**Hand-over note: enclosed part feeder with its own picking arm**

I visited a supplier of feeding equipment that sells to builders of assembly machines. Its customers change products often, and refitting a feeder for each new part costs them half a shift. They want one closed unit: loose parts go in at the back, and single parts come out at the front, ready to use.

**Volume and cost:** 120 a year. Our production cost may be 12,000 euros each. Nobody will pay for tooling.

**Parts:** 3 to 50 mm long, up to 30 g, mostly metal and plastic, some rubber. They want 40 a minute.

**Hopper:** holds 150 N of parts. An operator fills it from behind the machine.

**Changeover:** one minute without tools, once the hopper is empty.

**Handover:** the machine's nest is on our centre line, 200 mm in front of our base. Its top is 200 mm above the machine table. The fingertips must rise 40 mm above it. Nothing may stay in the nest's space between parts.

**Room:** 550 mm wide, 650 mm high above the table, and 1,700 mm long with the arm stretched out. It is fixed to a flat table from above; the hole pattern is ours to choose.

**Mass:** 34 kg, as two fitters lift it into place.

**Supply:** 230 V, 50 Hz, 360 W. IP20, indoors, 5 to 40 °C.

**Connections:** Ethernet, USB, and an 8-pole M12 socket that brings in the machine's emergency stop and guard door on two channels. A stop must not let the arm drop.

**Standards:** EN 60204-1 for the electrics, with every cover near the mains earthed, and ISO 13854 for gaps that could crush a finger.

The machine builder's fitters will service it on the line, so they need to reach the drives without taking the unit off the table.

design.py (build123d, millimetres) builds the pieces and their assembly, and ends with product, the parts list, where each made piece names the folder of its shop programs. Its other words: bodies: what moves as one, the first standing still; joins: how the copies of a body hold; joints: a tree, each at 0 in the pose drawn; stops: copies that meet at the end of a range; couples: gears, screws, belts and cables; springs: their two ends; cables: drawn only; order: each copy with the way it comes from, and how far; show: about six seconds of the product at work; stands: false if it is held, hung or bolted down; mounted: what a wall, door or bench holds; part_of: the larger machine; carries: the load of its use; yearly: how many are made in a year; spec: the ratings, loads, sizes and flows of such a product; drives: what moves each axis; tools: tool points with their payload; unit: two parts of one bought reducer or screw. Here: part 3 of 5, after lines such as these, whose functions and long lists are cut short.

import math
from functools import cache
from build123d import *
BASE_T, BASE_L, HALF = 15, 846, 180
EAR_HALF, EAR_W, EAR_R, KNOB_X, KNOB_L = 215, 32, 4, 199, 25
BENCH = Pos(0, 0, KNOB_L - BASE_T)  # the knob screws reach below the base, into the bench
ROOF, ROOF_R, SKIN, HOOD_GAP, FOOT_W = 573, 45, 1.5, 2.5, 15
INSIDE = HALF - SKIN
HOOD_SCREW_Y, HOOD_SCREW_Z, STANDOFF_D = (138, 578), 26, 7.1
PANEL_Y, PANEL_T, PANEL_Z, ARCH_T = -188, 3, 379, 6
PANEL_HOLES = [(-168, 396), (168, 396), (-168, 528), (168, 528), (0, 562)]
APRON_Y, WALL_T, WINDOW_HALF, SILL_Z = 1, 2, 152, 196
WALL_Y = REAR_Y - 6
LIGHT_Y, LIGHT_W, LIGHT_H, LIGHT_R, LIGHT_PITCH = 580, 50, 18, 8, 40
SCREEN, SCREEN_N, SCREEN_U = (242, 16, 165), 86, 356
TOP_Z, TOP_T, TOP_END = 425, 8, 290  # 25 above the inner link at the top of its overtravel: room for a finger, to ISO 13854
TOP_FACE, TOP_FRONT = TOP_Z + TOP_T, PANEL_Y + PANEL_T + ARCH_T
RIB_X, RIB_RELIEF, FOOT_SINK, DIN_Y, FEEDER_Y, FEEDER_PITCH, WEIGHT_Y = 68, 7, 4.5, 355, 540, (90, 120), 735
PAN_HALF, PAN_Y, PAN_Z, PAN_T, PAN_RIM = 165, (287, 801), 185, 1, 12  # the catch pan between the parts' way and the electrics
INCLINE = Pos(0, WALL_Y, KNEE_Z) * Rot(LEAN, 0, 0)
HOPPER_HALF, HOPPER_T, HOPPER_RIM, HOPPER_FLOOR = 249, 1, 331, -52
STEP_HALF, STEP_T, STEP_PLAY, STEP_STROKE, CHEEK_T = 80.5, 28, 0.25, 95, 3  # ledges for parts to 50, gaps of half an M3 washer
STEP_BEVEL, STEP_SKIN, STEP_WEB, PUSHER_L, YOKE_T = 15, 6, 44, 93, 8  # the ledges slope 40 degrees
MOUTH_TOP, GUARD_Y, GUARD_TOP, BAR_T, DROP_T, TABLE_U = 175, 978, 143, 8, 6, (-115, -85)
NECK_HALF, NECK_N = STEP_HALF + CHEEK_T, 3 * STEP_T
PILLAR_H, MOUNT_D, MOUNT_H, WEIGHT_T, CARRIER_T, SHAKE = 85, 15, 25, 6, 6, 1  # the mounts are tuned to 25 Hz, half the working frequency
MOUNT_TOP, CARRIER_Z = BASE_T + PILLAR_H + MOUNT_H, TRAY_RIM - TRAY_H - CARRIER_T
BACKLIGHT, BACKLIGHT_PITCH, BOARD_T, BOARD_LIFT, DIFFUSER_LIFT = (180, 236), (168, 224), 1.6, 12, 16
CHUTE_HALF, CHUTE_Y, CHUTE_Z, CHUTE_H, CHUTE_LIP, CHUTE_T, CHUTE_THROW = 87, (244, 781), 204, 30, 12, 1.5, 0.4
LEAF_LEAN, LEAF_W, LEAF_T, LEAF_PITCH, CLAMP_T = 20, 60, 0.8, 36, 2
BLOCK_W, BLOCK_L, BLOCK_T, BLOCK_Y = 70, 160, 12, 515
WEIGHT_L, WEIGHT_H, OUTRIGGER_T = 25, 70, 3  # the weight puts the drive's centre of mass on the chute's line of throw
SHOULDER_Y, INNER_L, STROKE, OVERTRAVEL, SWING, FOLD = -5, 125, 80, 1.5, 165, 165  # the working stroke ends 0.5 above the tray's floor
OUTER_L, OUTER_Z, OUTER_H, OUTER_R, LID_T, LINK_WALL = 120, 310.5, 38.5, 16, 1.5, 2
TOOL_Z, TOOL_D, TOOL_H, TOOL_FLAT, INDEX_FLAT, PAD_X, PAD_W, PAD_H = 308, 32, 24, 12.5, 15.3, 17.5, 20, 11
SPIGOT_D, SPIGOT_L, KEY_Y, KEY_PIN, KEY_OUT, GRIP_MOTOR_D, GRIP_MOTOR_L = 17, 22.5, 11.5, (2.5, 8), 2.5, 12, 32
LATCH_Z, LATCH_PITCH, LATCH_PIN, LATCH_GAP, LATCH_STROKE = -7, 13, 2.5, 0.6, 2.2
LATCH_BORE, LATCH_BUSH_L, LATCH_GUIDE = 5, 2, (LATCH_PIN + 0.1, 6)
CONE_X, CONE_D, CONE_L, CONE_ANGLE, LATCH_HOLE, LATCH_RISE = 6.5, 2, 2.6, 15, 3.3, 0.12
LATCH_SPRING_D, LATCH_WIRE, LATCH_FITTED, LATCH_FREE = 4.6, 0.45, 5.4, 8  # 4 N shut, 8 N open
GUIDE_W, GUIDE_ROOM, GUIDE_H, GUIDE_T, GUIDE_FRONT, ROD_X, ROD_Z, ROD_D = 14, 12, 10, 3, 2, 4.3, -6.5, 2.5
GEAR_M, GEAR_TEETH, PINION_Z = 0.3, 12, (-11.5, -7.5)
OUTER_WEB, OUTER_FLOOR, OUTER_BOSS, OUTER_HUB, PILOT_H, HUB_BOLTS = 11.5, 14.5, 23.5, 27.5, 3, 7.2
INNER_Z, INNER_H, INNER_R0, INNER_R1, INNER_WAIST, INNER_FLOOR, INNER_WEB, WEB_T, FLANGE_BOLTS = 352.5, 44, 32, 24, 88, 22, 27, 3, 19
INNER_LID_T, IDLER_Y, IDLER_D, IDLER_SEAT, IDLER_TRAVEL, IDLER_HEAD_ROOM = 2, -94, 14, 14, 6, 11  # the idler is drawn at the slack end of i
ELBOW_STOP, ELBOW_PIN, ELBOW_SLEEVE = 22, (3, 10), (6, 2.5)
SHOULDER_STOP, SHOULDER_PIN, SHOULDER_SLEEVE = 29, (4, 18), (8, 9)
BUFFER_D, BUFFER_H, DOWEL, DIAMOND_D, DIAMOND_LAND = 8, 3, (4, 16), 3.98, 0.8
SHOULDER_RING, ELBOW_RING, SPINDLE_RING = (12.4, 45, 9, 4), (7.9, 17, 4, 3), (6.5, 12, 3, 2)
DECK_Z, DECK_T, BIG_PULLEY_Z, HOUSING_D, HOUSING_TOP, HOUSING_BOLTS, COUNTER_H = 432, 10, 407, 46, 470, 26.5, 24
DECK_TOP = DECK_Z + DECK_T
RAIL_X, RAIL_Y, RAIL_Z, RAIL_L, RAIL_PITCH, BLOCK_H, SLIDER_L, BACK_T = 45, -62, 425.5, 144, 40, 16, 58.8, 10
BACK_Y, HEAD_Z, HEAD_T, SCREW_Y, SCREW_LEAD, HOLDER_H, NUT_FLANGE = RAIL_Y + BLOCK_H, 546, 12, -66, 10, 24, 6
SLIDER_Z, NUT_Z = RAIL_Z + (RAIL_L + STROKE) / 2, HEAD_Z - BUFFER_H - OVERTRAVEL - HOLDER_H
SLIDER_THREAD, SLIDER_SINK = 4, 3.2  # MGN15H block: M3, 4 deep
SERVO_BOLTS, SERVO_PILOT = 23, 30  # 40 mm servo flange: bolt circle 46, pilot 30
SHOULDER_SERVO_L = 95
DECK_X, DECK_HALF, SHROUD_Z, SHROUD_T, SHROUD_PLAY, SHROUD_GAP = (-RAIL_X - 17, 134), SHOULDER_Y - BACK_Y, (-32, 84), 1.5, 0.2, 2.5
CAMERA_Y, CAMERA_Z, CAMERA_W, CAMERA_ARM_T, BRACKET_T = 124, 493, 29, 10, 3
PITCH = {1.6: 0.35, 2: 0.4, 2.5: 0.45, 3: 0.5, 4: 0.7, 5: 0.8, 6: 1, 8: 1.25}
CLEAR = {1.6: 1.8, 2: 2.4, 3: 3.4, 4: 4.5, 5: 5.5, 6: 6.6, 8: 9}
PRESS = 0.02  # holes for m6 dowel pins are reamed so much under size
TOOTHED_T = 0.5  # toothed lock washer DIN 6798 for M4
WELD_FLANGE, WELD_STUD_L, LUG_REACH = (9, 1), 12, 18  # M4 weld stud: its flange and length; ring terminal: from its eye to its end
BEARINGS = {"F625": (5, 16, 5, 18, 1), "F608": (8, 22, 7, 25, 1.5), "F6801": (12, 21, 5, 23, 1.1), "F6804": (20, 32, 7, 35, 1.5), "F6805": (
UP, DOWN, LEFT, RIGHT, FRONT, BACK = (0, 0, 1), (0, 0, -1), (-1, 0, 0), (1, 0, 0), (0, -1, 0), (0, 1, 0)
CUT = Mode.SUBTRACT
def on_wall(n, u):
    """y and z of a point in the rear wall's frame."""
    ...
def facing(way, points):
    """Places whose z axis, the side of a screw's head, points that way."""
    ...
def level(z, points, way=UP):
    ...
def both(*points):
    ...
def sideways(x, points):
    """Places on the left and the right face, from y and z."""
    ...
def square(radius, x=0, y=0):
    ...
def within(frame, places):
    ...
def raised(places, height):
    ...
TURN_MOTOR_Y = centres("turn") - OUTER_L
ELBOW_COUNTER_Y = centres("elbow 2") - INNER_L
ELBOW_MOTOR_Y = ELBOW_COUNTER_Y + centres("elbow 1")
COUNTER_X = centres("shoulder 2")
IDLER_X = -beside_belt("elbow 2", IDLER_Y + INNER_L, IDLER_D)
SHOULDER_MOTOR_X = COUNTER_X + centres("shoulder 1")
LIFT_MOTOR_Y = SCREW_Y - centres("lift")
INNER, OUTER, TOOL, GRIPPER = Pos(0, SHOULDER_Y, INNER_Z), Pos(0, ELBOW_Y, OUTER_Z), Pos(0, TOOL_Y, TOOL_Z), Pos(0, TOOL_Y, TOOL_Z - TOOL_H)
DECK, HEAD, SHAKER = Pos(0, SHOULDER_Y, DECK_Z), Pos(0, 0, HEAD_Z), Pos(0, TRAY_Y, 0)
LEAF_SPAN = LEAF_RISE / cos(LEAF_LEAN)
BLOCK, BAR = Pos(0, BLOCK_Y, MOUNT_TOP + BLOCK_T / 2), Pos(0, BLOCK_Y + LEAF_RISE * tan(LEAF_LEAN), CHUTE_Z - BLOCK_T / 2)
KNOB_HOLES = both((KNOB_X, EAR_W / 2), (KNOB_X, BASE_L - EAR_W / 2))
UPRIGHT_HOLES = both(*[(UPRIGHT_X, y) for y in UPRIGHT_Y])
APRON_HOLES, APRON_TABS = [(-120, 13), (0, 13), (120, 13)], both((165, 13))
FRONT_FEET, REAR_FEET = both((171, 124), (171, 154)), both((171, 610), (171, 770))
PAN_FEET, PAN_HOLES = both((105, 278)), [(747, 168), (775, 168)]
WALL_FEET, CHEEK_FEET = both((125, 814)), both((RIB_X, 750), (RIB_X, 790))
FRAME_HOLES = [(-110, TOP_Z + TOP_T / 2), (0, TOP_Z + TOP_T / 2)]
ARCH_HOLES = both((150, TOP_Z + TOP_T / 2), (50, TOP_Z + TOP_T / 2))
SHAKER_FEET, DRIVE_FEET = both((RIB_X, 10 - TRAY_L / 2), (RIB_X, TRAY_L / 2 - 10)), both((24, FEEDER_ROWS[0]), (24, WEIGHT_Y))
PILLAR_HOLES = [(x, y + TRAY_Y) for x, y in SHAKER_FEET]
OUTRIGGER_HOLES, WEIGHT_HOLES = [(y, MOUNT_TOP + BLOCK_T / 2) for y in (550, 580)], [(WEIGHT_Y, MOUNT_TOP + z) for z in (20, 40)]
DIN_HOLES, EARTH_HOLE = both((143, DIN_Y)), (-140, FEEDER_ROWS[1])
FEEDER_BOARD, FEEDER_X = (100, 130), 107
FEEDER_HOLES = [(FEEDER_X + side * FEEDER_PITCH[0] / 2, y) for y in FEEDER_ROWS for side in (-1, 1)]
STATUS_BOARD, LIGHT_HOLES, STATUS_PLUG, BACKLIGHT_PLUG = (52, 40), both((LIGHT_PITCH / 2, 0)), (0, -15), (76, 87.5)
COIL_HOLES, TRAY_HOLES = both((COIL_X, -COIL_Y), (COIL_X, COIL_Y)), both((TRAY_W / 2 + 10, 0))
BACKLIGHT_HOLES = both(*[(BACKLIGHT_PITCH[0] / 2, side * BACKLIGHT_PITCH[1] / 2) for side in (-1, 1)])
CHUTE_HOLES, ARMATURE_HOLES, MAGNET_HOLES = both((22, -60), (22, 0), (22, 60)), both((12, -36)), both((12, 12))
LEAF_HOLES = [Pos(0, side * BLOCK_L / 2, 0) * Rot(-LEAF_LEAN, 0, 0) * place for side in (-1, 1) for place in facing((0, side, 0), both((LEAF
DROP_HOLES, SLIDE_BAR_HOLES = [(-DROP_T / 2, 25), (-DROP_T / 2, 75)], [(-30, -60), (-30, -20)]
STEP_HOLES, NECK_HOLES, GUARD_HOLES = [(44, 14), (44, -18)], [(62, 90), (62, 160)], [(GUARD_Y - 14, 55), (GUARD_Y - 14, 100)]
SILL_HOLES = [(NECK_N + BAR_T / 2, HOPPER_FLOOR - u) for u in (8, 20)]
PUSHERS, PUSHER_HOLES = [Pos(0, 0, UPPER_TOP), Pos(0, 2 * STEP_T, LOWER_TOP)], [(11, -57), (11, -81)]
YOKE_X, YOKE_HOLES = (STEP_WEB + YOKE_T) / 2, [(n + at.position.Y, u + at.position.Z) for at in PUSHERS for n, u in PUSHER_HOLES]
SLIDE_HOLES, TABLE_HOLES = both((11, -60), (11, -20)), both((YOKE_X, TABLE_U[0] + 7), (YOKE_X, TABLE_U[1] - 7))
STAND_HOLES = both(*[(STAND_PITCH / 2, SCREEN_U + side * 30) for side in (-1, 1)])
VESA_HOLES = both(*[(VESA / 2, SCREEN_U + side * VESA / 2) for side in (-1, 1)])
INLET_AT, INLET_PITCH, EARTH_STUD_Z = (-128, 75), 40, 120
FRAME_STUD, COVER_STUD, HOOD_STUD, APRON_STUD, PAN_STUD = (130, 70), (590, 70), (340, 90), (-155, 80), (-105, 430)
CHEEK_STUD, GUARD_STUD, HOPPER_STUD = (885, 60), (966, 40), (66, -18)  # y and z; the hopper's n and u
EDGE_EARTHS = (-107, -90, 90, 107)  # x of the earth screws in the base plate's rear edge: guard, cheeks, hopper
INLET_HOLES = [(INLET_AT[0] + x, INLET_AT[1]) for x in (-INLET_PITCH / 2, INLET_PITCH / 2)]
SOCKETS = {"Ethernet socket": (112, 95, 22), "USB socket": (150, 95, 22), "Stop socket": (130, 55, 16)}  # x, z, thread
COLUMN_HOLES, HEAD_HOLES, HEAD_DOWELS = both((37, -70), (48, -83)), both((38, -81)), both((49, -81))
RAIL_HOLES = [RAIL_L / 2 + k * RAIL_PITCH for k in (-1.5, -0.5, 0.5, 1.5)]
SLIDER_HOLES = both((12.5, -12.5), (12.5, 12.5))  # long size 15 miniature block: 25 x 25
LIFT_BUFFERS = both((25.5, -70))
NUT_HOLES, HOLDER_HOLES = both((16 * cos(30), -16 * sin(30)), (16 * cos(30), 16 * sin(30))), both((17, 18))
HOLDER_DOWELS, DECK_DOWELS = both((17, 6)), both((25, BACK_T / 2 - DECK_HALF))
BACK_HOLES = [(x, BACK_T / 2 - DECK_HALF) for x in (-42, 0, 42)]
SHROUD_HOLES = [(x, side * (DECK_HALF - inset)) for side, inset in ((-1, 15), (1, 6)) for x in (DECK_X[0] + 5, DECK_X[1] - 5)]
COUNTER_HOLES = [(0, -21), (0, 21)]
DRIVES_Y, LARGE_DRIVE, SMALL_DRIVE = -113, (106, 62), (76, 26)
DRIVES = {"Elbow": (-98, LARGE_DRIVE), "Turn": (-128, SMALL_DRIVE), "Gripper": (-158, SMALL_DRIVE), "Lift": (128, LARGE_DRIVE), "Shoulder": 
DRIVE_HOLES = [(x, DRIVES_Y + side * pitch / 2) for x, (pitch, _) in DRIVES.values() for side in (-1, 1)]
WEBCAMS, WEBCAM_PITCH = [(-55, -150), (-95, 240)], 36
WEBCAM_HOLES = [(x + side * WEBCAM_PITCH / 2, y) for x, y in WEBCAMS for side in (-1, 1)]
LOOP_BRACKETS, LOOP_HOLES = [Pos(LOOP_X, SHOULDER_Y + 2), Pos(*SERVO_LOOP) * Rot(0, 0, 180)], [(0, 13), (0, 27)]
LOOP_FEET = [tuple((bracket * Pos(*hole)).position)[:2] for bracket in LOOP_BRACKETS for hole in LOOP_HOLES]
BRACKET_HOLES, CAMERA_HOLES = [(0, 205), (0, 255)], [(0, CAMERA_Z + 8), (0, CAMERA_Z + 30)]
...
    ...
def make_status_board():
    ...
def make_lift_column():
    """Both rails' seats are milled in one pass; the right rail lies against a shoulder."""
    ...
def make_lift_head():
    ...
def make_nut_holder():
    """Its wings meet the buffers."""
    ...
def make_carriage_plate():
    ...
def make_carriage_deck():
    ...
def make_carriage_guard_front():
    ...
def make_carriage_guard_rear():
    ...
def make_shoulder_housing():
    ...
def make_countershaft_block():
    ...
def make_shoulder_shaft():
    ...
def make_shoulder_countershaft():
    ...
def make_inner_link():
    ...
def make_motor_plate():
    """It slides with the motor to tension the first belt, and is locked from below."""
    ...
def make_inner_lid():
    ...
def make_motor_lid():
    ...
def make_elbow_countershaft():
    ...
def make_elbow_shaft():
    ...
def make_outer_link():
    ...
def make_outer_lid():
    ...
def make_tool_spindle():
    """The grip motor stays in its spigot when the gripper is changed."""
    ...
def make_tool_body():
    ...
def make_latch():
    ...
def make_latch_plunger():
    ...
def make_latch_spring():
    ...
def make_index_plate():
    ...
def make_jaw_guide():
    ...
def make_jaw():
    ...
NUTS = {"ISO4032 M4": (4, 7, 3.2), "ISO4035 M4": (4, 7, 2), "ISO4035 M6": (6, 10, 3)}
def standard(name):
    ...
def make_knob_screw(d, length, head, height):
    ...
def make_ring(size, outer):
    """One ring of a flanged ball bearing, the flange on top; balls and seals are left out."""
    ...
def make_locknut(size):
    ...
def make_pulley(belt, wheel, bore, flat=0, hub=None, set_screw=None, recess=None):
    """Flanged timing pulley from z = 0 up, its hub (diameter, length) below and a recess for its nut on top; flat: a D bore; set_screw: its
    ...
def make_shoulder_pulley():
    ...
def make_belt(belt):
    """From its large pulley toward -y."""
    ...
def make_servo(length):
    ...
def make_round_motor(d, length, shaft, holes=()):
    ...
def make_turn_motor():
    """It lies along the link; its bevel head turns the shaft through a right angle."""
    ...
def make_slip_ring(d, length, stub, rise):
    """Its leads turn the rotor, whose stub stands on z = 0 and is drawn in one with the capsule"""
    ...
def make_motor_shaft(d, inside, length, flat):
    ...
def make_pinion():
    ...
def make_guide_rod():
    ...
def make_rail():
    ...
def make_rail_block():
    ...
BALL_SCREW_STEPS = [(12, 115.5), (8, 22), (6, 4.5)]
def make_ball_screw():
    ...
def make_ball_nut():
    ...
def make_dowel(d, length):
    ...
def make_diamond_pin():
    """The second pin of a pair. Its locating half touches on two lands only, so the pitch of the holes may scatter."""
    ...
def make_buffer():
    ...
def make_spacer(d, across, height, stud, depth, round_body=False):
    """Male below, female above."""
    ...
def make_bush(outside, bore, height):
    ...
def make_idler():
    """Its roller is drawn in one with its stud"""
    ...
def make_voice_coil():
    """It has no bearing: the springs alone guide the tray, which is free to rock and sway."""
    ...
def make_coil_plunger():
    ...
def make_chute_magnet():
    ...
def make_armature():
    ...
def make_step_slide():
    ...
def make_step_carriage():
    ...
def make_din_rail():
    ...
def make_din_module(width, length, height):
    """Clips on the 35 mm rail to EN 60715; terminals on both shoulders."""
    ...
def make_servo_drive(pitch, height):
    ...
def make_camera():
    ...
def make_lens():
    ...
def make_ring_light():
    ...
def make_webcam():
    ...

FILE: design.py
def make_touch_panel():
    width, depth, height = SCREEN
    with BuildPart() as part:
        prism(symmetric([(width / 2, -height / 2, 14), (width / 2, height / 2, 14)]), Plane.XZ, -depth, 0)
        pad(span(width - 24), (depth - 0.5, depth), span(height - 28), mode=CUT)
        drill(facing(FRONT, [(x, 0, u - SCREEN_U) for x, u in VESA_HOLES]), 4, 7)
    return part.part


def make_inlet():
    with BuildPart() as part:
        pad(span(28), (-48, 0), span(60))
        prism(symmetric([(25, -32, 3), (25, 32, 3)]), Plane.XZ, -2.5, 0)
        prism(symmetric([(12, -27), (12, -13), (7, -8)]), Plane.XZ, -2.5, 13, CUT)  # IEC 60320 C14
        pad(span(19), (2.5, 6), (12, 25))  # switch
        pad(span(22), (2.5, 3.5), (-4, 6))  # fuse drawer
        drill(facing(BACK, both((INLET_PITCH / 2, 2.5, 0))), CLEAR[3], 2.5)
    return part.part


def make_socket(d, mouth):
    with BuildPart() as part:
        disc(d, -22, 0)
        disc(d + 5, 0, 3)
        pad(span(mouth[0]), span(mouth[1]), (-10, 3), mouth[2], CUT)
    return part.part


def make_gland():
    with BuildPart() as part:
        disc(16, -8, 0)
        hexagon(20, 0, 14)
        revolve(Plane.XZ * outline([(0, 14), (9.5, 14), (9.5, 21, 5), (0, 21)]), Axis.Z)
        disc(4.6, -8, 21, CUT)
    return part.part


def make_socket_nut(d):
    with BuildPart() as part:
        hexagon(d + 4, 0, 4)
        disc(d, 0, 4, CUT)
    return part.part


def make_toothed_washer():
    """Pressed flat; its teeth aren't drawn"""
    with BuildPart() as part:
        disc(8, 0, TOOTHED_T)
        disc(4.3, 0, TOOTHED_T, CUT)
    return part.part


def make_earth_lug():
    with BuildPart() as part:
        disc(9, 0, 1)
        pad(span(4), (-10, -3), (0, 1))
        pad(span(4), (-LUG_REACH, -10), (0, 4))
        disc(4.3, 0, 1, CUT)
    return part.part


def make_weld_stud():
    with BuildPart() as part:
        revolve(stepped([WELD_FLANGE, (4, WELD_STUD_L - WELD_FLANGE[1])]), Axis.Z)
    return part.part


# ---- Places
def earth_point(at, inward, lead):
    """A place inside a sheet, from which a lug points the way that its lead leaves."""
    return Plane(at, x_dir=Vector(inward).cross(Vector(lead)), z_dir=inward).location


FLIP = Rot(180, 0, 0)
DIAMOND_PINS = [Pos(*HEAD_DOWELS[1], HEAD_Z + DOWEL[1] / 2) * FLIP, DECK * Pos(*DECK_DOWELS[1], DOWEL[1]) * FLIP,
                Pos(HOLDER_DOWELS[1][0], BACK_Y + BACK_T - DOWEL[1], NUT_Z + HOLDER_DOWELS[1][1]) * Rot(-90, 0, 0)]
ELBOW_BELT_Z, ELBOW_BELT_1_Z, TURN_BELT_Z, LIFT_BELT_Z, SHOULDER_BELT_1_Z = INNER_FLOOR + 2, INNER_FLOOR + 13, 1, HEAD_T + 2, -13
ELBOW, ELBOW_COUNTER, ELBOW_MOTOR = INNER * Pos(0, -INNER_L), INNER * Pos(0, ELBOW_COUNTER_Y), INNER * Pos(0, ELBOW_MOTOR_Y, INNER_WEB)
SPINDLE, TURN_MOTOR = OUTER * Pos(0, -OUTER_L), OUTER * Pos(0, TURN_MOTOR_Y, OUTER_FLOOR) * FLIP

COUNTER, SHOULDER_MOTOR = DECK * Pos(COUNTER_X, 0), DECK * Pos(SHOULDER_MOTOR_X, 0, DECK_T) * Rot(0, 0, -90) * FLIP
BALL_SCREW, LIFT_MOTOR, NUT = HEAD * Pos(0, SCREW_Y), HEAD * Pos(0, LIFT_MOTOR_Y), Pos(0, SCREW_Y, NUT_Z)
BIG_PULLEY, HOUSING = Pos(0, SHOULDER_Y, BIG_PULLEY_Z), DECK * Pos(0, 0, BEARINGS["F6805"][4])
LIFT_PINION, SHOULDER_PINION = LIFT_MOTOR * Pos(0, 0, LIFT_BELT_Z), SHOULDER_MOTOR * Pos(0, 0, DECK_T - SHOULDER_BELT_1_Z - 11)
ELBOW_PINION, TURN_PINION = ELBOW_MOTOR * Pos(0, 0, ELBOW_BELT_1_Z - INNER_WEB), TURN_MOTOR * Pos(0, 0, OUTER_FLOOR - TURN_BELT_Z - 8)
SPINDLE_PULLEY = SPINDLE * Pos(0, 0, TURN_BELT_Z + 8) * FLIP
RAILS = [Pos(side * RAIL_X, RAIL_Y, RAIL_Z) for side in (-1, 1)]
LATCH, YOKES = TOOL * Pos(0, 0, LATCH_Z) * Rot(0, -90, 0), [INCLINE * Pos(side * YOKE_X, 0) for side in (-1, 1)]
LATCH_SPRING = LATCH * Pos(0, 0, PAD_X - LATCH_BUSH_L - LATCH_FITTED)
WEIGHT_TOP = MOUNT_TOP + WEIGHT_T
BOARD_TOP = WEIGHT_TOP + BOARD_LIFT + BOARD_T
COILS = within(SHAKER, level(WEIGHT_TOP, COIL_HOLES))
LEAF_FEET = [BLOCK * Pos(0, side * BLOCK_L / 2) * Rot(-LEAF_LEAN, 0, 0) * Rot(0, 0, 90 + side * 90) * Rot(90, 0, 0) for side in (-1, 1)]
LIGHT, STATUS_Z = Pos(0, LIGHT_Y), ROOF - SKIN - WALL_T - 3 - BOARD_T
CAMERA = Pos(0, CAMERA_Y, CAMERA_Z)
BASE_EARTH = Pos(*EARTH_HOLE, BASE_T)
BASE_EDGE = [earth_point((x, BASE_L, BASE_T / 2), BACK, UP) for x in EDGE_EARTHS]
# Earth studs are screws through the sheet (place, thickness), or weld studs where the sheet's other face must stay unmarked
SCREWED_STUDS = {"Rear wall": (earth_point((INLET_AT[0], WALL_Y - WALL_T, EARTH_STUD_Z), FRONT, LEFT), WALL_T), "Catch pan": (earth_point((*PAN_STUD, PAN_Z), DOWN, FRONT), PAN_T),
                 "Rear cover": (earth_point((-INSIDE, *COVER_STUD), RIGHT, FRONT), SKIN), "Front frame": (earth_point((-INSIDE, *FRAME_STUD), RIGHT, BACK), SKIN)}
WELDED_STUDS = {"Lower panel": earth_point((APRON_STUD[0], APRON_Y + WALL_T, APRON_STUD[1]), BACK, RIGHT), "Hood": earth_point((-HALF - HOOD_GAP, *HOOD_STUD), RIGHT, DOWN),
                "Step cheek left": earth_point((-NECK_HALF, *CHEEK_STUD), LEFT, FRONT), "Step cheek right": earth_point((NECK_HALF, *CHEEK_STUD), RIGHT, FRONT),
                "Step guard": earth_point((-NECK_HALF - SKIN, *GUARD_STUD), LEFT, FRONT)}
HOPPER_WELD = earth_point((NECK_HALF + HOPPER_T, *on_wall(*HOPPER_STUD)), RIGHT, DOWN)  # a stainless stud, on the right side's tab
EARTH_SEATS = {**{name: place for name, (place, _) in SCREWED_STUDS.items()}, **{name: place * Pos(0, 0, WELD_FLANGE[1]) for name, place in [*WELDED_STUDS.items(), ("Hopper", HOPPER_WELD)]}}
LUG_LIFT = TOOTHED_T + NUTS["ISO4032 M4"][2]  # on a stud the lug lies between two nuts
SHOULDER_SHAFT, ELBOW_SHAFT, SPIGOT = INNER * Pos(0, 0, INNER_H - PILOT_H), OUTER * Pos(0, 0, OUTER_H - PILOT_H), TOOL * Pos(0, 0, -SPIGOT_L)
SHOULDER_WASHER = Pos(0, SHOULDER_Y, HOUSING_TOP + BEARINGS["F6805"][4])
MODULES = {"Mains terminals": (-123, 44, 70, 52), "Drive supply": (-76, 45, 124, 118), "Logic supply": (-28, 36, 124, 108),
           "Safety relay": (10, 22.5, 99, 114), "Supply terminals": (42, 36, 70, 52), "Computer": (92, 56, 110, 90), "Contactor": (131, 18, 82, 68)}  # x, width, length, height


def on_studs(*heights):
    return [place * Pos(0, 0, height) for place in EARTH_SEATS.values() for height in heights]


def pair(axis, size, low, high):
    """Two flanged bearings, flanges outward, in a bore between these heights."""
    _, _, width, _, lip = BEARINGS[size]
    return [axis * Pos(0, 0, high + lip - width), axis * Pos(0, 0, low - lip + width) * FLIP]


JOURNALS = {"Lift bearing": ("F608", pair(BALL_SCREW, "F608", 0, HEAD_T)),
            "Shoulder bearing": ("F6805", pair(DECK, "F6805", BEARINGS["F6805"][4], HOUSING_TOP - DECK_Z)),
            "Shoulder countershaft bearing": ("F608", pair(COUNTER, "F608", DECK_T, DECK_T + COUNTER_H)),
            "Elbow bearing": ("F6804", pair(ELBOW, "F6804", 0, INNER_FLOOR)),
            "Elbow countershaft bearing": ("F625", pair(ELBOW_COUNTER, "F625", 0, INNER_FLOOR)),
            "Spindle bearing": ("F6801", pair(SPINDLE, "F6801", OUTER_WEB, OUTER_BOSS))}

FASTENERS = {
    "Upright screw": ("ISO4762 M8x20", level(8.5, UPRIGHT_HOLES, DOWN)),
    "Upper plate screw": ("ISO4762 M8x20", level(TOP_FACE, UPRIGHT_HOLES)),
    "Lower panel screw": ("ISO7380 M4x10", level(BASE_T + WALL_T, APRON_HOLES)),
    "Lower panel top screw": ("ISO7380 M4x14", level(TOP_FACE, APRON_TABS)),
    "Lower panel nut": ("CLINCH M4", level(TOP_Z - WALL_T, APRON_TABS, DOWN)),
    "Front frame screw": ("ISO7380 M4x8", sideways(HALF, FRAME_HOLES)),
    "Front frame foot screw": ("ISO4762 M4x16", level(FOOT_SINK, FRONT_FEET, DOWN)),
    "Front frame nut": ("CLINCH M4", level(BASE_T + SKIN, FRONT_FEET)),
    "Rear cover screw": ("ISO4762 M4x16", level(FOOT_SINK, REAR_FEET, DOWN)),
    "Rear cover nut": ("CLINCH M4", level(BASE_T + SKIN, REAR_FEET)),
    "Rear wall screw": ("ISO4762 M4x16", level(FOOT_SINK, WALL_FEET, DOWN)),
    "Rear wall nut": ("CLINCH M4", level(BASE_T + WALL_T, WALL_FEET)),
    "Pan foot screw": ("ISO7380 M4x8", level(BASE_T + PAN_T, PAN_FEET)),
    "Pan screw": ("ISO7380 M3x6", sideways(HALF, PAN_HOLES)),
    "Pan nut": ("CLINCH M3", sideways(PAN_T - INSIDE, PAN_HOLES)),
    "Hood screw": ("ISO7380 M5x8", sideways(HALF + HOOD_GAP + SKIN, [(y, HOOD_SCREW_Z) for y in HOOD_SCREW_Y])),
    "Front standoff": ("STANDOFF M5x4", sideways(INSIDE, [(HOOD_SCREW_Y[0], HOOD_SCREW_Z)])),
    "Rear standoff": ("STANDOFF M5x4", sideways(INSIDE, [(HOOD_SCREW_Y[1], HOOD_SCREW_Z)])),
    "Panel frame screw": ("ISO10642 M4x12", facing(FRONT, [(x, PANEL_Y + PANEL_T, z) for x, z in ARCH_HOLES])),
    "Front panel screw": ("ISO10642 M4x8", facing(FRONT, [(x, PANEL_Y, z) for x, z in PANEL_HOLES])),
    "Light screw": ("ISO4762 M3x16", within(LIGHT, level(STATUS_Z, LIGHT_HOLES, DOWN))),
    "Stand screw": ("ISO7380 M4x8", within(INCLINE, facing(FRONT, [(x, -WALL_T, u) for x, u in STAND_HOLES]))),
    "Touch panel screw": ("ISO7380 M4x8", within(INCLINE, facing(FRONT, [(x, SCREEN_N - BRACKET_T, u) for x, u in VESA_HOLES]))),
    "Stand nut": ("CLINCH M4", within(INCLINE, facing(BACK, [(x, BRACKET_T, u) for x, u in STAND_HOLES]))),
    "Inlet screw": ("ISO7380 M3x6", facing(BACK, [(x, WALL_Y + 2.5, z) for x, z in INLET_HOLES])),
    "Inlet nut": ("CLINCH M3", facing(FRONT, [(x, WALL_Y - WALL_T, z) for x, z in INLET_HOLES])),
    "Earth stud": ("ISO7380 M4x12", [place * Pos(0, 0, -t) * FLIP for place, t in SCREWED_STUDS.values()]),
    "Earth nut": ("ISO4032 M4", on_studs(TOOTHED_T, LUG_LIFT + 1 + TOOTHED_T)),
    "Mounting rail screw": ("ISO7380 M4x8", level(BASE_T + 1, DIN_HOLES)),
    "Earth screw": ("ISO7380 M4x10", raised([BASE_EARTH, *BASE_EDGE], 1 + 2 * TOOTHED_T)),
    "Feeder board screw": ("ISO7380 M3x6", level(BASE_T + BOARD_LIFT + BOARD_T, FEEDER_HOLES)),
    "Servo drive screw, thread lock": ("ISO7380 M4x10", level(TOP_FACE + 3, DRIVE_HOLES)),
    "Webcam screw": ("ISO7380 M3x8", level(TOP_FACE + 2, WEBCAM_HOLES)),
    "Camera bracket screw": ("ISO10642 M5x16", level(TOP_Z, BRACKET_HOLES, DOWN)),
    "Loop bracket screw": ("ISO7380 M4x10", level(TOP_FACE + WALL_T, LOOP_FEET)),
    "Camera screw": ("ISO4762 M3x16", facing(BACK, [(x, CAMERA_Y + CAMERA_W / 2 + 12, z) for x, z in CAMERA_HOLES])),
    "Cheek foot screw": ("ISO4762 M4x16", level(FOOT_SINK, CHEEK_FEET, DOWN)),
    "Cheek nut": ("CLINCH M4", level(BASE_T + CHEEK_T, CHEEK_FEET)),
    "Cheek screw": ("ISO10642 M3x10", within(INCLINE, sideways(NECK_HALF, DROP_HOLES + SLIDE_BAR_HOLES + SILL_HOLES))),
    "Fixed step screw": ("TAPPING 4.2x16", within(INCLINE, sideways(NECK_HALF + HOPPER_T, STEP_HOLES))),
    "Hopper screw": ("ISO10642 M4x8", within(INCLINE, sideways(-STEP_HALF, NECK_HOLES))),
    "Hopper nut": ("ISO4032 M4", within(INCLINE, sideways(NECK_HALF + HOPPER_T, NECK_HOLES))),
    "Guard screw": ("ISO7380 M3x5", sideways(NECK_HALF + SKIN, GUARD_HOLES)),
    "Step slide screw": ("ISO4762 M4x14", within(INCLINE, facing(FRONT, [(x, SLIDE_BAR_HOLES[0][0] - BAR_T / 2, u) for x, u in SLIDE_HOLES]))),
    "Pusher screw": ("ISO4762 M5x20", within(INCLINE, sideways(YOKE_X + YOKE_T / 2, YOKE_HOLES))),
    "Yoke screw": ("ISO4762 M4x16", within(INCLINE, facing(FRONT, [(x, -8.5, u) for x, u in TABLE_HOLES]))),
    "Counterweight screw, thread lock": ("ISO4762 M5x12", within(SHAKER, level(WEIGHT_TOP, SHAKER_FEET))),
    "Coil screw, thread lock": ("ISO4762 M5x12", within(SHAKER, level(MOUNT_TOP, COIL_HOLES, DOWN))),
    "Carrier screw, thread lock": ("ISO4762 M5x12", within(SHAKER, level(CARRIER_Z + CARRIER_T, COIL_HOLES))),
    "Diffuser screw": ("ISO7380 M3x8", within(SHAKER, level(BOARD_TOP + DIFFUSER_LIFT + 3, BACKLIGHT_HOLES))),
    "Pillar screw, thread lock": ("ISO4762 M5x16", level(RIB_RELIEF, DRIVE_FEET, DOWN)),
    "Outrigger screw, thread lock": ("ISO7380 M5x12", sideways(BLOCK_W / 2 + OUTRIGGER_T, OUTRIGGER_HOLES + WEIGHT_HOLES)),
    "Chute magnet screw, thread lock": ("ISO4762 M4x20", within(BLOCK, level(-BLOCK_T / 2, MAGNET_HOLES, DOWN))),
    "Armature screw, thread lock": ("ISO10642 M4x20", within(BAR, level(BLOCK_T / 2, ARMATURE_HOLES))),
    "Lower leaf screw, thread lock": ("ISO7380 M4x10", within(BLOCK, raised(LEAF_HOLES, 2 * LEAF_T + CLAMP_T))),
    "Upper leaf screw, thread lock": ("ISO7380 M4x10", within(BAR, raised(LEAF_HOLES, 2 * LEAF_T + CLAMP_T))),
    "Chute screw, thread lock": ("ISO10642 M3x10", within(BAR, level(BLOCK_T / 2 + CHUTE_T, CHUTE_HOLES))),
    "Column screw": ("ISO10642 M5x20", level(TOP_Z, COLUMN_HOLES, DOWN)),
    "Head screw": ("ISO4762 M5x25", level(HEAD_Z + HEAD_T, HEAD_HOLES)),
    "Head dowel": ("ISO2338 4x16", level(HEAD_Z - DOWEL[1] / 2, HEAD_DOWELS[:1])),
    "Rail screw": ("ISO4762 M3x12", [rail * place for rail in RAILS for place in facing(BACK, [(0, 5.5, z) for z in RAIL_HOLES])]),
    "Lift servo screw": ("ISO7380 M4x20", level(HEAD_Z + HEAD_T, square(SERVO_BOLTS, 0, LIFT_MOTOR_Y))),
    "Lift pinion set screw, thread lock": ("ISO4026 M3x4", within(LIFT_PINION, facing(RIGHT, [(7.5, 0, -3.5)]))),
    "Lift pulley nut, thread lock": ("ISO4035 M6", [BALL_SCREW * Pos(0, 0, LIFT_BELT_Z + 7)]),
    "Ball nut screw": ("ISO7380 M4x14", within(NUT, level(-NUT_FLANGE, NUT_HOLES, DOWN))),
    "Holder screw": ("ISO4762 M4x16", facing(BACK, [(x, BACK_Y + BACK_T, NUT_Z + z) for x, z in HOLDER_HOLES])),
    "Holder dowel": ("ISO2338 4x16", facing(BACK, [(x, BACK_Y + BACK_T - DOWEL[1], NUT_Z + z) for x, z in HOLDER_DOWELS[:1]])),
    "Rail block screw": ("ISO4762 M3x10", facing(BACK, [(side * RAIL_X + x, BACK_Y + BACK_T - SLIDER_SINK, SLIDER_Z + z) for side in (-1, 1) for x, z in SLIDER_HOLES])),
    "Deck screw": ("ISO4762 M5x20", within(DECK, level(0, BACK_HOLES, DOWN))),
    "Deck dowel": ("ISO2338 4x16", within(DECK, level(DOWEL[1], DECK_DOWELS[:1], DOWN))),
    "Carriage guard screw": ("ISO10642 M3x40", within(DECK, level(SHROUD_Z[0], SHROUD_HOLES, DOWN))),
    "Housing screw": ("ISO4762 M3x14", within(DECK, level(DECK_T + 6, square(HOUSING_BOLTS)))),
    "Countershaft block screw": ("ISO4762 M5x16", within(COUNTER, level(DECK_T + 8, COUNTER_HOLES))),
    "Shoulder servo screw": ("ISO7380 M4x16", within(DECK, level(0, square(SERVO_BOLTS, SHOULDER_MOTOR_X), DOWN))),
    "Shoulder pinion set screw, thread lock": ("ISO4026 M3x4", within(SHOULDER_PINION, facing(RIGHT, [(7.5, 0, -3.5)]))),
    "Shoulder countershaft nut, thread lock": ("ISO4035 M6", [COUNTER * Pos(0, 0, BIG_PULLEY_Z - DECK_Z) * FLIP]),
    "Shoulder flange screw": ("ISO4762 M4x25", within(BIG_PULLEY, level(7, square(FLANGE_BOLTS)))),
    "Elbow motor screw": ("ISO10642 M3x8", within(ELBOW_MOTOR, level(WEB_T, ELBOW_MOTOR_HOLES))),
    "Motor plate screw": ("ISO7380 M3x8", within(ELBOW_MOTOR, level(0, MOTOR_PLATE_HOLES, DOWN))),
    "Elbow pinion set screw, thread lock": ("ISO4026 M3x4", within(ELBOW_PINION, facing(RIGHT, [(5.5, 0, -2.5)]))),
    "Elbow countershaft nut, thread lock": ("ISO4035 M4", [ELBOW_COUNTER * Pos(0, 0, ELBOW_BELT_1_Z + 5)]),
    "Inner lid screw": ("ISO10642 M3x8", within(INNER, level(INNER_H + INNER_LID_T, INNER_LID_HOLES))),
    "Motor lid screw": ("ISO10642 M3x8", within(INNER, level(-INNER_LID_T, INNER_FLOOR_HOLES, DOWN))),
    "Elbow hub screw": ("ISO4762 M3x14", within(OUTER, level(OUTER_HUB, square(HUB_BOLTS), DOWN))),
    "Elbow hub dowel": ("ISO2338 2.5x8", within(ELBOW_SHAFT, level(-KEY_PIN[1] / 2 - 0.5, [HUB_DOWEL]))),
    "Elbow idler screw": ("ISO7380 M3x14", within(INNER, level(IDLER_SEAT, [(IDLER_X, IDLER_Y)], DOWN))),
    "Turn motor screw": ("ISO4762 M2x6", within(OUTER, level(OUTER_WEB, TURN_MOTOR_HOLES, DOWN))),
    "Turn pinion set screw, thread lock": ("ISO4026 M3x4", within(TURN_PINION, facing(RIGHT, [(5.5, 0, -2.5)]))),
    "Outer lid screw": ("ISO7380 M3x6", within(OUTER, level(-LID_T, OUTER_LID_HOLES, DOWN))),
    "Latch pin": ("ISO2338 2.5x8", within(LATCH, level(PAD_X + LATCH_GAP + 3, [(0, y) for y in span(LATCH_PITCH)], DOWN))),
    "Key pin": ("ISO2338 2.5x8", within(TOOL, level(KEY_OUT - KEY_PIN[1], [(0, KEY_Y)]))),
    "Jaw guide screw": ("ISO4762 M2x8", within(GRIPPER, level(-GUIDE_T, GUIDE_HOLES, DOWN))),
}


def fitted(name):
    size, places = FASTENERS[name]
    return [place * standard(size) for place in places]


def rings(name, outer):
    size, places = JOURNALS[name]
    return [place * make_ring(size, outer) for place in places]


def spacer_size(name):
    """The sleeve between a pair's inner rings: the shaft's nut clamps through it, and not through the balls."""
    size, (upper, lower) = JOURNALS[name]
    return BEARINGS[size][0], BEARINGS[size][0] + 2.5, round(upper.position.Z - lower.position.Z, 1)


def ring_spacer(name):
    bore, outside, length = spacer_size(name)
    return JOURNALS[name][1][1] * FLIP * make_bush(outside, bore + 0.05, length)


def in_shaft(foot, steps, sunk):
    """The place of a slip ring, so far down the shaft's bore."""
    return foot * Pos(0, 0, sum(length for _, length in steps) - sunk)


SHOULDER_SLIP, ELBOW_SLIP, SPINDLE_SLIP = in_shaft(SHOULDER_SHAFT, SHOULDER_SHAFT_STEPS, 0), in_shaft(ELBOW_SHAFT, ELBOW_SHAFT_STEPS, 6), in_shaft(SPIGOT, SPINDLE_STEPS, 3)


def copies(places, piece):
    return [place * piece for place in places]


def drives(size):
    return [Pos(x, DRIVES_Y, TOP_FACE) for x, own in DRIVES.values() if own == size]


def on_rail(name):
    x, *size = MODULES[name]
    return Pos(x, DIN_Y, BASE_T) * make_din_module(*size)


def in_wall(name, inside=False):
    x, z, _ = SOCKETS[name]
    return Pos(x, WALL_Y - WALL_T * inside, z) * Rot(90 if inside else -90, 0, 0)


if __name__ == "__main__":
    assembly = Compound(children=[
        Pos() * make_base_plate(),  # Base plate-1
        *copies(level(BASE_T, KNOB_HOLES), make_knob_screw(8, KNOB_L, 23, 17)),  # Knob screw
        Pos() * make_hood(),  # Hood-1
        Pos() * make_front_frame(),  # Front frame-1
        Pos() * make_rear_cover(),  # Rear cover-1
        Pos(0, PANEL_Y + PANEL_T) * make_front_panel(),  # Front panel-1
        Pos(0, TOP_FRONT) * make_panel_frame(),  # Panel frame-1
        Pos() * make_lower_panel(),  # Lower panel-1
        Pos() * make_rear_wall(),  # Rear wall-1
        LIGHT * Pos(0, 0, ROOF) * make_light_cap(),  # Light cap-1
        LIGHT * Pos(0, 0, STATUS_Z) * make_status_board(),  # Status board-1
        *copies(within(LIGHT, level(STATUS_Z + BOARD_T, LIGHT_HOLES)), make_bush(6, 3.2, 3)),  # Status board spacer
        INCLINE * Pos(0, 0, SCREEN_U) * make_screen_stand(),  # Screen stand-1
        INCLINE * Pos(0, SCREEN_N, SCREEN_U) * make_touch_panel(),  # Touch panel-1
        *copies(level(BASE_T, UPRIGHT_HOLES), make_upright()),  # Upright
        Pos() * make_catch_pan(),  # Catch pan-1
        Pos(0, 0, TOP_Z) * make_upper_plate(),  # Upper plate-1
        Pos(0, 0, TOP_FACE) * make_camera_bracket(),  # Camera bracket-1
        CAMERA * make_camera(),  # Camera-1
        CAMERA * make_lens(),  # Lens-1
        CAMERA * Pos(0, 0, -38) * make_ring_light(),  # Ring light-1
        *copies(level(TOP_FACE, WEBCAMS), make_webcam()),  # Webcam
        *copies(drives(LARGE_DRIVE), make_servo_drive(*LARGE_DRIVE)),  # Servo drive
        *copies(drives(SMALL_DRIVE), make_servo_drive(*SMALL_DRIVE)),  # Small servo drive
        Pos(0, DIN_Y, BASE_T) * make_din_rail(),  # Mounting rail-1
        on_rail("Mains terminals"),  # Mains terminals-1
        on_rail("Drive supply"),  # Drive supply-1
        on_rail("Logic supply"),  # Logic supply-1
        on_rail("Safety relay"),  # Safety relay-1
        on_rail("Supply terminals"),  # Supply terminals-1
        on_rail("Computer"),  # Computer-1
        on_rail("Contactor"),  # Contactor-1
        *copies([BASE_EARTH * Pos(0, 0, TOOTHED_T), *on_studs(LUG_LIFT), *raised(BASE_EDGE, TOOTHED_T)], make_earth_lug()),  # Earth lug
        *copies([BASE_EARTH, BASE_EARTH * Pos(0, 0, TOOTHED_T + 1), *on_studs(0, LUG_LIFT + 1), *BASE_EDGE, *raised(BASE_EDGE, TOOTHED_T + 1)], make_toothed_washer()),  # Earth washer
        *copies(WELDED_STUDS.values(), make_weld_stud()),  # Earth weld stud
        HOPPER_WELD * make_weld_stud(),  # Hopper earth stud-1
        Pos(INLET_AT[0], WALL_Y, INLET_AT[1]) * make_inlet(),  # Mains inlet-1
        in_wall("Ethernet socket") * make_socket(22, (12, 11, 0)),  # Ethernet socket-1
        in_wall("USB socket") * make_socket(22, (12.5, 5, 0)),  # USB socket-1
        in_wall("Stop socket") * make_socket(16, (11, 11, 5)),  # Stop socket-1
        *copies([in_wall(name, True) for name in ("Ethernet socket", "USB socket")], make_socket_nut(22)),  # Data socket nut
        in_wall("Stop socket", True) * make_socket_nut(16),  # Stop socket nut-1
        INCLINE * Pos(0, 0, SCREEN_U) * Rot(-90, 0, 0) * make_gland(),  # Screen gland-1
        INCLINE * Pos(0, -WALL_T, SCREEN_U) * Rot(90, 0, 0) * make_socket_nut(16),  # Screen gland nut-1
        *copies(raised(LOOP_BRACKETS, TOP_FACE), make_loop_bracket()),  # Loop bracket
        Pos(FEEDER_X, FEEDER_Y, BASE_T + BOARD_LIFT) * make_feeder_board(),  # Feeder board-1
        *copies(level(BASE_T, FEEDER_HOLES) + within(SHAKER, level(WEIGHT_TOP, BACKLIGHT_HOLES)), make_spacer(3, 5.5, BOARD_LIFT, 5, 7)),  # Board spacer
        INCLINE * make_hopper_floor(),  # Hopper floor-1
        INCLINE * make_hopper_side_right(),  # Hopper side right-1
        INCLINE * make_hopper_side_left(),  # Hopper side left-1
        Pos() * make_step_cheek_right(),  # Step cheek right-1
        Pos() * make_step_cheek_left(),  # Step cheek left-1
        INCLINE * make_drop_wall(),  # Drop wall-1
        INCLINE * make_slide_bar(),  # Slide bar-1
        INCLINE * make_fixed_step(),  # Fixed step-1
        INCLINE * make_sill(),  # Sill-1
        Pos() * make_baffle(),  # Baffle-1
        *copies(within(INCLINE, PUSHERS), make_pusher()),  # Pusher
        *copies(YOKES, make_step_yoke()),  # Step yoke
        INCLINE * make_step_slide(),  # Step slide-1
        INCLINE * make_step_carriage(),  # Step slide table-1
        Pos() * make_step_guard(),  # Step guard-1
        *copies(level(BASE_T, PILLAR_HOLES) + level(BASE_T + PILLAR_H, DRIVE_FEET, DOWN), make_spacer(5, 10, PILLAR_H, 7, 12)),  # Pillar
        *copies(level(BASE_T + PILLAR_H, PILLAR_HOLES) + level(MOUNT_TOP, DRIVE_FEET, DOWN), make_spacer(5, MOUNT_D, MOUNT_H, 8, 8, True)),  # Rubber mount
        BLOCK * make_drive_block(),  # Drive block-1
        *copies(level(MOUNT_TOP, both(((BLOCK_W + OUTRIGGER_T) / 2, 0))), make_outrigger()),  # Outrigger
        Pos(0, WEIGHT_Y, MOUNT_TOP) * make_chute_weight(),  # Chute weight-1
        BAR * make_chute_bar(),  # Chute bar-1
        *copies(LEAF_FEET + raised(LEAF_FEET, LEAF_T), make_leaf_spring()),  # Leaf spring
        *copies([foot * Pos(0, y, 2 * LEAF_T) for y in (0, LEAF_SPAN) for foot in LEAF_FEET], make_leaf_clamp()),  # Leaf clamp
        BLOCK * Pos(0, 0, BLOCK_T / 2) * make_chute_magnet(),  # Chute magnet-1
        BAR * Pos(0, 0, -BLOCK_T / 2) * make_armature(),  # Chute armature-1
        Pos(0, 0, CHUTE_Z) * make_chute(),  # Chute-1
        SHAKER * Pos(0, 0, MOUNT_TOP) * make_counterweight(),  # Counterweight-1
        *copies(COILS, make_voice_coil()),  # Voice coil

        *copies(COILS, make_coil_plunger()),  # Voice coil plunger
        *copies(COILS, make_shaker_spring()),  # Shaker spring
        SHAKER * Pos(0, 0, CARRIER_Z) * make_tray_carrier(),  # Tray carrier-1
        SHAKER * Pos(0, 0, CARRIER_Z + CARRIER_T) * make_tray(),  # Tray-1
        *copies(within(SHAKER, level(CARRIER_Z + CARRIER_T + 6, TRAY_HOLES)), make_knob_screw(4, 12, 14, 9)),  # Tray thumb screw
        SHAKER * Pos(0, 0, BOARD_TOP - BOARD_T) * make_backlight_board(),  # Backlight board-1
        *copies(within(SHAKER, level(BOARD_TOP, BACKLIGHT_HOLES)), make_spacer(3, 5.5, DIFFUSER_LIFT, 6, 7)),  # Diffuser spacer
        SHAKER * Pos(0, 0, BOARD_TOP + DIFFUSER_LIFT) * make_diffuser(),  # Diffuser-1
        Pos(0, 0, TOP_FACE) * make_lift_column(),  # Lift column-1
        *copies(RAILS, make_rail()),  # Lift rail
        *copies(raised(RAILS, SLIDER_Z - RAIL_Z), make_rail_block()),  # Lift rail block
        *copies(level(TOP_FACE, LIFT_BUFFERS) + level(HEAD_Z, LIFT_BUFFERS, DOWN), make_buffer()),  # Lift buffer
        HEAD * make_lift_head(),  # Lift head-1
        LIFT_MOTOR * make_servo(120),  # Lift servo-1
        LIFT_MOTOR * make_motor_shaft(8, 30, 25, 3.5),  # Lift servo shaft-1
        LIFT_PINION * make_pulley("lift", 1, 8, hub=(16, 7), set_screw=-3.5),  # Lift pinion-1
        BALL_SCREW * Pos(0, 0, LIFT_BELT_Z) * make_pulley("lift", 0, 8, 3.5, (12, 0.5), recess=(17, 4)),  # Lift pulley-1
        BALL_SCREW * Pos(0, 0, LIFT_BELT_Z) * make_belt("lift"),  # Lift belt-1
        BALL_SCREW * Pos(0, 0, -BEARINGS["F608"][4] - BALL_SCREW_STEPS[0][1]) * make_ball_screw(),  # Ball screw-1
        NUT * make_ball_nut(),  # Ball nut-1
        NUT * make_nut_holder(),  # Nut holder-1
        Pos(0, BACK_Y, DECK_TOP) * make_carriage_plate(),  # Carriage plate-1
        DECK * make_carriage_deck(),  # Carriage deck-1
        DECK * make_carriage_guard_front(),  # Carriage guard front-1
        DECK * make_carriage_guard_rear(),  # Carriage guard rear-1
        *copies(DIAMOND_PINS, make_diamond_pin()),  # Diamond pin
        HOUSING * make_shoulder_housing(),  # Shoulder housing-1
        *copies([BIG_PULLEY * Pos(0, -SHOULDER_STOP, 1), DECK * Pos(0, SHOULDER_STOP, -SHOULDER_SLEEVE[1])], make_dowel(*SHOULDER_PIN)),  # Shoulder stop pin
        DECK * Pos(0, SHOULDER_STOP) * FLIP * make_bush(SHOULDER_SLEEVE[0], SHOULDER_PIN[0], SHOULDER_SLEEVE[1]),  # Shoulder buffer-1
        SHOULDER_MOTOR * make_servo(SHOULDER_SERVO_L),  # Shoulder servo-1
        SHOULDER_MOTOR * make_motor_shaft(8, 30, 25, 3.5),  # Shoulder servo shaft-1
        SHOULDER_PINION * make_pulley("shoulder 1", 1, 8, hub=(16, 7), set_screw=-3.5),  # Shoulder pinion-1
        COUNTER * Pos(0, 0, SHOULDER_BELT_1_Z) * Rot(0, 0, 90) * make_belt("shoulder 1"),  # Shoulder first belt-1
        COUNTER * Pos(0, 0, DECK_T) * make_countershaft_block(),  # Countershaft block-1
        COUNTER * Pos(0, 0, DECK_T + COUNTER_H + 4) * FLIP * make_shoulder_countershaft(),  # Shoulder countershaft-1
        COUNTER * Pos(0, 0, SHOULDER_BELT_1_Z + 11) * FLIP * make_pulley("shoulder 1", 0, 8, 3.5, (12, 10.5)),  # Shoulder counter pulley-1
        COUNTER * Pos(0, 0, BIG_PULLEY_Z + 11 - DECK_Z) * FLIP * make_pulley("shoulder 2", 1, 8, 3.5, (12, 1)),  # Shoulder counter pinion-1
        BIG_PULLEY * Rot(0, 0, 90) * make_belt("shoulder 2"),  # Shoulder second belt-1
        BIG_PULLEY * make_shoulder_pulley(),  # Shoulder pulley-1
        SHOULDER_SHAFT * make_shoulder_shaft(),  # Shoulder shaft-1
        SHOULDER_SLIP * make_slip_ring(*SHOULDER_RING),  # Shoulder slip ring-1
        SHOULDER_WASHER * make_bush(28, 20.1, 1),  # Shoulder washer-1
        SHOULDER_WASHER * Pos(0, 0, 1) * make_locknut("KM4"),  # Shoulder locknut, thread lock-1
        INNER * make_inner_link(),  # Inner link-1
        INNER * Pos(0, 0, INNER_H) * make_inner_lid(),  # Inner lid-1
        INNER * Pos(0, 0, -INNER_LID_T) * make_motor_lid(),  # Motor lid-1
        *copies([OUTER * Pos(0, -ELBOW_STOP, OUTER_H + ELBOW_SLEEVE[1]) * FLIP, ELBOW * Pos(0, ELBOW_STOP, -ELBOW_SLEEVE[1])], make_dowel(*ELBOW_PIN)),  # Elbow stop pin
        ELBOW * Pos(0, ELBOW_STOP) * FLIP * make_bush(ELBOW_SLEEVE[0], ELBOW_PIN[0], ELBOW_SLEEVE[1]),  # Elbow buffer-1
        INNER * Pos(IDLER_X, IDLER_Y, INNER_FLOOR) * make_idler(),  # Elbow idler-1
        ELBOW_MOTOR * make_motor_plate(),  # Motor plate-1
        ELBOW_MOTOR * make_round_motor(43, 24, 4, ELBOW_MOTOR_HOLES),  # Elbow motor-1
        ELBOW_MOTOR * make_motor_shaft(4, 10, 14, 1.5),  # Elbow motor shaft-1
        ELBOW_PINION * make_pulley("elbow 1", 1, 4, hub=(12, 5), set_screw=-2.5),  # Elbow pinion-1
        ELBOW_COUNTER * Pos(0, 0, ELBOW_BELT_1_Z) * Rot(0, 0, 180) * make_belt("elbow 1"),  # Elbow first belt-1
        ELBOW_COUNTER * Pos(0, 0, -2.5) * make_elbow_countershaft(),  # Elbow countershaft-1
        ELBOW_COUNTER * Pos(0, 0, ELBOW_BELT_1_Z) * make_pulley("elbow 1", 0, 5, 2.1, recess=(14, 3)),  # Elbow counter pulley-1
        ELBOW_COUNTER * Pos(0, 0, ELBOW_BELT_Z) * make_pulley("elbow 2", 1, 5, 2.1, (8, 1)),  # Elbow counter pinion-1
        ELBOW * Pos(0, 0, ELBOW_BELT_Z) * Rot(0, 0, 180) * make_belt("elbow 2"),  # Elbow second belt-1
        ELBOW * Pos(0, 0, ELBOW_BELT_Z) * make_pulley("elbow 2", 0, 20, ELBOW_FLAT[0], (23, 0.5), recess=(34, 5)),  # Elbow pulley-1
        ELBOW_SHAFT * make_elbow_shaft(),  # Elbow shaft-1
        ELBOW_SLIP * make_slip_ring(*ELBOW_RING),  # Elbow slip ring-1
        ELBOW * Pos(0, 0, ELBOW_BELT_Z + 6) * make_locknut("KM3"),  # Elbow locknut, thread lock-1
        OUTER * make_outer_link(),  # Outer link-1
        OUTER * Pos(0, 0, -LID_T) * make_outer_lid(),  # Outer lid-1
        TURN_MOTOR * make_turn_motor(),  # Turn motor-1
        TURN_MOTOR * make_motor_shaft(4, 10, 13.5, 1.5),  # Turn motor shaft-1
        TURN_PINION * make_pulley("turn", 1, 4, hub=(12, 5), set_screw=-2.5),  # Turn pinion-1
        SPINDLE * Pos(0, 0, TURN_BELT_Z) * Rot(0, 0, 180) * make_belt("turn"),  # Turn belt-1
        SPINDLE_PULLEY * make_pulley("turn", 0, 16),  # Spindle pulley-1
        SPIGOT * make_tool_spindle(),  # Tool spindle-1
        SPINDLE_SLIP * make_slip_ring(*SPINDLE_RING),  # Spindle slip ring-1
        SPINDLE * Pos(0, 0, OUTER_BOSS + BEARINGS["F6801"][4]) * make_locknut("KM0"),  # Spindle locknut, thread lock-1
        TOOL * make_tool_body(),  # Tool body-1
        LATCH * Pos(0, 0, PAD_X + LATCH_GAP) * make_latch(),  # Latch-1
        LATCH * Pos(0, 0, CONE_X) * make_latch_plunger(),  # Latch plunger-1
        LATCH_SPRING * make_latch_spring(),  # Latch spring-1
        LATCH * Pos(0, 0, PAD_X - LATCH_BUSH_L) * make_bush(LATCH_BORE + PRESS, LATCH_PIN + 0.05, LATCH_BUSH_L),  # Latch bush-1
        TOOL * Pos(0, -INDEX_FLAT, -6.5) * Rot(90, 0, 0) * make_index_plate(),  # Index plate-1
        GRIPPER * make_jaw_guide(),  # Jaw guide-1
        SPIGOT * FLIP * make_round_motor(GRIP_MOTOR_D - 0.04, GRIP_MOTOR_L, 1.5),  # Grip motor-1
        SPIGOT * FLIP * make_motor_shaft(1.5, 10, TOOL_H - SPIGOT_L - PINION_Z[0], 0.5),  # Grip motor shaft-1
        GRIPPER * FLIP * Pos(0, 0, -PINION_Z[1]) * make_pinion(),  # Grip pinion-1
        *copies(within(GRIPPER, facing(FRONT, both((ROD_X, GUIDE_ROOM + GUIDE_T, ROD_Z)))), make_guide_rod()),  # Guide rod
        *copies([GRIPPER, GRIPPER * Rot(0, 0, 180)], make_jaw()),  # Jaw
        *rings("Lift bearing", True),  # Lift bearing outer
        *rings("Lift bearing", False),  # Lift bearing inner
        *rings("Shoulder bearing", True),  # Shoulder bearing outer
        *rings("Shoulder bearing", False),  # Shoulder bearing inner
        *rings("Shoulder countershaft bearing", True),  # Shoulder countershaft bearing outer
        *rings("Shoulder countershaft bearing", False),  # Shoulder countershaft bearing inner
        *rings("Elbow bearing", True),  # Elbow bearing outer
        *rings("Elbow bearing", False),  # Elbow bearing inner
        *rings("Elbow countershaft bearing", True),  # Elbow countershaft bearing outer
        *rings("Elbow countershaft bearing", False),  # Elbow countershaft bearing inner
        *rings("Spindle bearing", True),  # Spindle bearing outer
        *rings("Spindle bearing", False),  # Spindle bearing inner
        ring_spacer("Lift bearing"),  # Lift bearing spacer-1
        ring_spacer("Shoulder bearing"),  # Shoulder bearing spacer-1
        ring_spacer("Shoulder countershaft bearing"),  # Shoulder countershaft bearing spacer-1
        ring_spacer("Elbow bearing"),  # Elbow bearing spacer-1
        ring_spacer("Elbow countershaft bearing"),  # Elbow countershaft bearing spacer-1
        ring_spacer("Spindle bearing"),  # Spindle bearing spacer-1
        *fitted("Upright screw"),  # Upright screw
        *fitted("Upper plate screw"),  # Upper plate screw
        *fitted("Lower panel screw"),  # Lower panel screw
        *fitted("Lower panel top screw"),  # Lower panel top screw
        *fitted("Lower panel nut"),  # Lower panel nut
        *fitted("Front frame screw"),  # Front frame screw
        *fitted("Front frame foot screw"),  # Front frame foot screw
        *fitted("Front frame nut"),  # Front frame nut
        *fitted("Rear cover screw"),  # Rear cover screw
        *fitted("Rear cover nut"),  # Rear cover nut
        *fitted("Rear wall screw"),  # Rear wall screw
        *fitted("Rear wall nut"),  # Rear wall nut
        *fitted("Pan foot screw"),  # Pan foot screw
        *fitted("Pan screw"),  # Pan screw
        *fitted("Pan nut"),  # Pan nut
        *fitted("Hood screw"),  # Hood screw
        *fitted("Front standoff"),  # Front standoff
        *fitted("Rear standoff"),  # Rear standoff
        *fitted("Panel frame screw"),  # Panel frame screw
        *fitted("Front panel screw"),  # Front panel screw
        *fitted("Light screw"),  # Light screw
        *fitted("Stand screw"),  # Stand screw
        *fitted("Touch panel screw"),  # Touch panel screw
        *fitted("Stand nut"),  # Stand nut
        *fitted("Inlet screw"),  # Inlet screw
        *fitted("Inlet nut"),  # Inlet nut
        *fitted("Earth stud"),  # Earth stud
        *fitted("Earth nut"),  # Earth nut
        *fitted("Mounting rail screw"),  # Mounting rail screw
        *fitted("Earth screw"),  # Earth screw
        *fitted("Feeder board screw"),  # Feeder board screw
        *fitted("Servo drive screw, thread lock"),  # Servo drive screw, thread lock
        *fitted("Webcam screw"),  # Webcam screw
        *fitted("Camera bracket screw"),  # Camera bracket screw
        *fitted("Loop bracket screw"),  # Loop bracket screw
        *fitted("Camera screw"),  # Camera screw
        *fitted("Cheek foot screw"),  # Cheek foot screw
        *fitted("Cheek nut"),  # Cheek nut
        *fitted("Cheek screw"),  # Cheek screw
        *fitted("Fixed step screw"),  # Fixed step screw
        *fitted("Hopper screw"),  # Hopper screw
        *fitted("Hopper nut"),  # Hopper nut
        *fitted("Guard screw"),  # Guard screw
        *fitted("Step slide screw"),  # Step slide screw
        *fitted("Pusher screw"),  # Pusher screw
        *fitted("Yoke screw"),  # Yoke screw
        *fitted("Counterweight screw, thread lock"),  # Counterweight screw, thread lock
        *fitted("Coil screw, thread lock"),  # Coil screw, thread lock
        *fitted("Carrier screw, thread lock"),  # Carrier screw, thread lock
        *fitted("Diffuser screw"),  # Diffuser screw
        *fitted("Pillar screw, thread lock"),  # Pillar screw, thread lock
        *fitted("Outrigger screw, thread lock"),  # Outrigger screw, thread lock
        *fitted("Chute magnet screw, thread lock"),  # Chute magnet screw, thread lock
        *fitted("Armature screw, thread lock"),  # Armature screw, thread lock
        *fitted("Lower leaf screw, thread lock"),  # Lower leaf screw, thread lock
        *fitted("Upper leaf screw, thread lock"),  # Upper leaf screw, thread lock
        *fitted("Chute screw, thread lock"),  # Chute screw, thread lock
        *fitted("Column screw"),  # Column screw
        *fitted("Head screw"),  # Head screw
        *fitted("Head dowel"),  # Head dowel
        *fitted("Rail screw"),  # Rail screw
        *fitted("Lift servo screw"),  # Lift servo screw
        *fitted("Lift pinion set screw, thread lock"),  # Lift pinion set screw, thread lock
        *fitted("Lift pulley nut, thread lock"),  # Lift pulley nut, thread lock
        *fitted("Ball nut screw"),  # Ball nut screw
        *fitted("Holder screw"),  # Holder screw
        *fitted("Holder dowel"),  # Holder dowel
        *fitted("Rail block screw"),  # Rail block screw
        *fitted("Deck screw"),  # Deck screw
        *fitted("Deck dowel"),  # Deck dowel
        *fitted("Carriage guard screw"),  # Carriage guard screw
        *fitted("Housing screw"),  # Housing screw
        *fitted("Countershaft block screw"),  # Countershaft block screw
        *fitted("Shoulder servo screw"),  # Shoulder servo screw
        *fitted("Shoulder pinion set screw, thread lock"),  # Shoulder pinion set screw, thread lock
        *fitted("Shoulder countershaft nut, thread lock"),  # Shoulder countershaft nut, thread lock
        *fitted("Shoulder flange screw"),  # Shoulder flange screw
        *fitted("Elbow motor screw"),  # Elbow motor screw
        *fitted("Motor plate screw"),  # Motor plate screw
        *fitted("Elbow pinion set screw, thread lock"),  # Elbow pinion set screw, thread lock
        *fitted("Elbow countershaft nut, thread lock"),  # Elbow countershaft nut, thread lock
        *fitted("Inner lid screw"),  # Inner lid screw
        *fitted("Motor lid screw"),  # Motor lid screw
        *fitted("Elbow hub screw"),  # Elbow hub screw
        *fitted("Elbow hub dowel"),  # Elbow hub dowel
        *fitted("Elbow idler screw"),  # Elbow idler screw
        *fitted("Turn motor screw"),  # Turn motor screw
        *fitted("Turn pinion set screw, thread lock"),  # Turn pinion set screw, thread lock
        *fitted("Outer lid screw"),  # Outer lid screw
        *fitted("Latch pin"),  # Latch pin
        *fitted("Key pin"),  # Key pin
        *fitted("Jaw guide screw"),  # Jaw guide screw
    ])
    assembly.locate(BENCH)


# ---- Product
COUNTS = {"Knob screw": 4, "Status board spacer": 2, "Upright": 4, "Webcam": 2, "Servo drive": 3, "Small servo drive": 2, "Data socket nut": 2, "Board spacer": 8, "Pillar": 8, "Rubber mount": 8,
          "Leaf spring": 4, "Leaf clamp": 4, "Voice coil": 4, "Voice coil plunger": 4, "Shaker spring": 4, "Tray thumb screw": 2, "Diffuser spacer": 4, "Pusher": 2, "Step yoke": 2,
          "Lift rail": 2, "Lift rail block": 2, "Lift buffer": 4, "Guide rod": 2, "Jaw": 2, "Outrigger": 2, "Shoulder stop pin": 2, "Elbow stop pin": 2, "Diamond pin": 3, "Loop bracket": 2,
          "Earth lug": 1 + len(EARTH_SEATS) + len(BASE_EDGE), "Earth washer": 2 + 2 * len(EARTH_SEATS) + 2 * len(BASE_EDGE), "Earth weld stud": len(WELDED_STUDS),
          **{name: len(places) for name, (_, places) in FASTENERS.items()},
          **{f"{name} {ring}": 2 for name in JOURNALS for ring in ("outer", "inner")}}


def each(*names):
    """All copies of these pieces; a name with a number is that one copy."""
    return [copy for name in names for copy in ([name] if name[-1].isdigit() else [f"{name}-{k + 1}" for k in range(COUNTS.get(name, 1))])]


def made(name, material, finish, **more):
    return {name: {"folder": name.lower().replace(" ", "_"), "material": material, "finish": finish, **more}}


def bought(name, sold_as, material, finish, grams, threads=(), **more):
    return {name: {"bought": sold_as, "material": material, "finish": finish, "grams": grams, **({"threads": list(threads)} if threads else {}), **more}}


def female(places, d, depth, pitch=None):
    return [{"male": False, "d": d, "pitch": pitch or PITCH[d], "from": list(place.position), "to": list((place * Pos(0, 0, -depth)).position)} for place in places]


def male(d, z0, z1, pitch=None):
    return [{"male": True, "d": d, "pitch": pitch or PITCH[d], "from": [0, 0, z0], "to": [0, 0, z1]}]
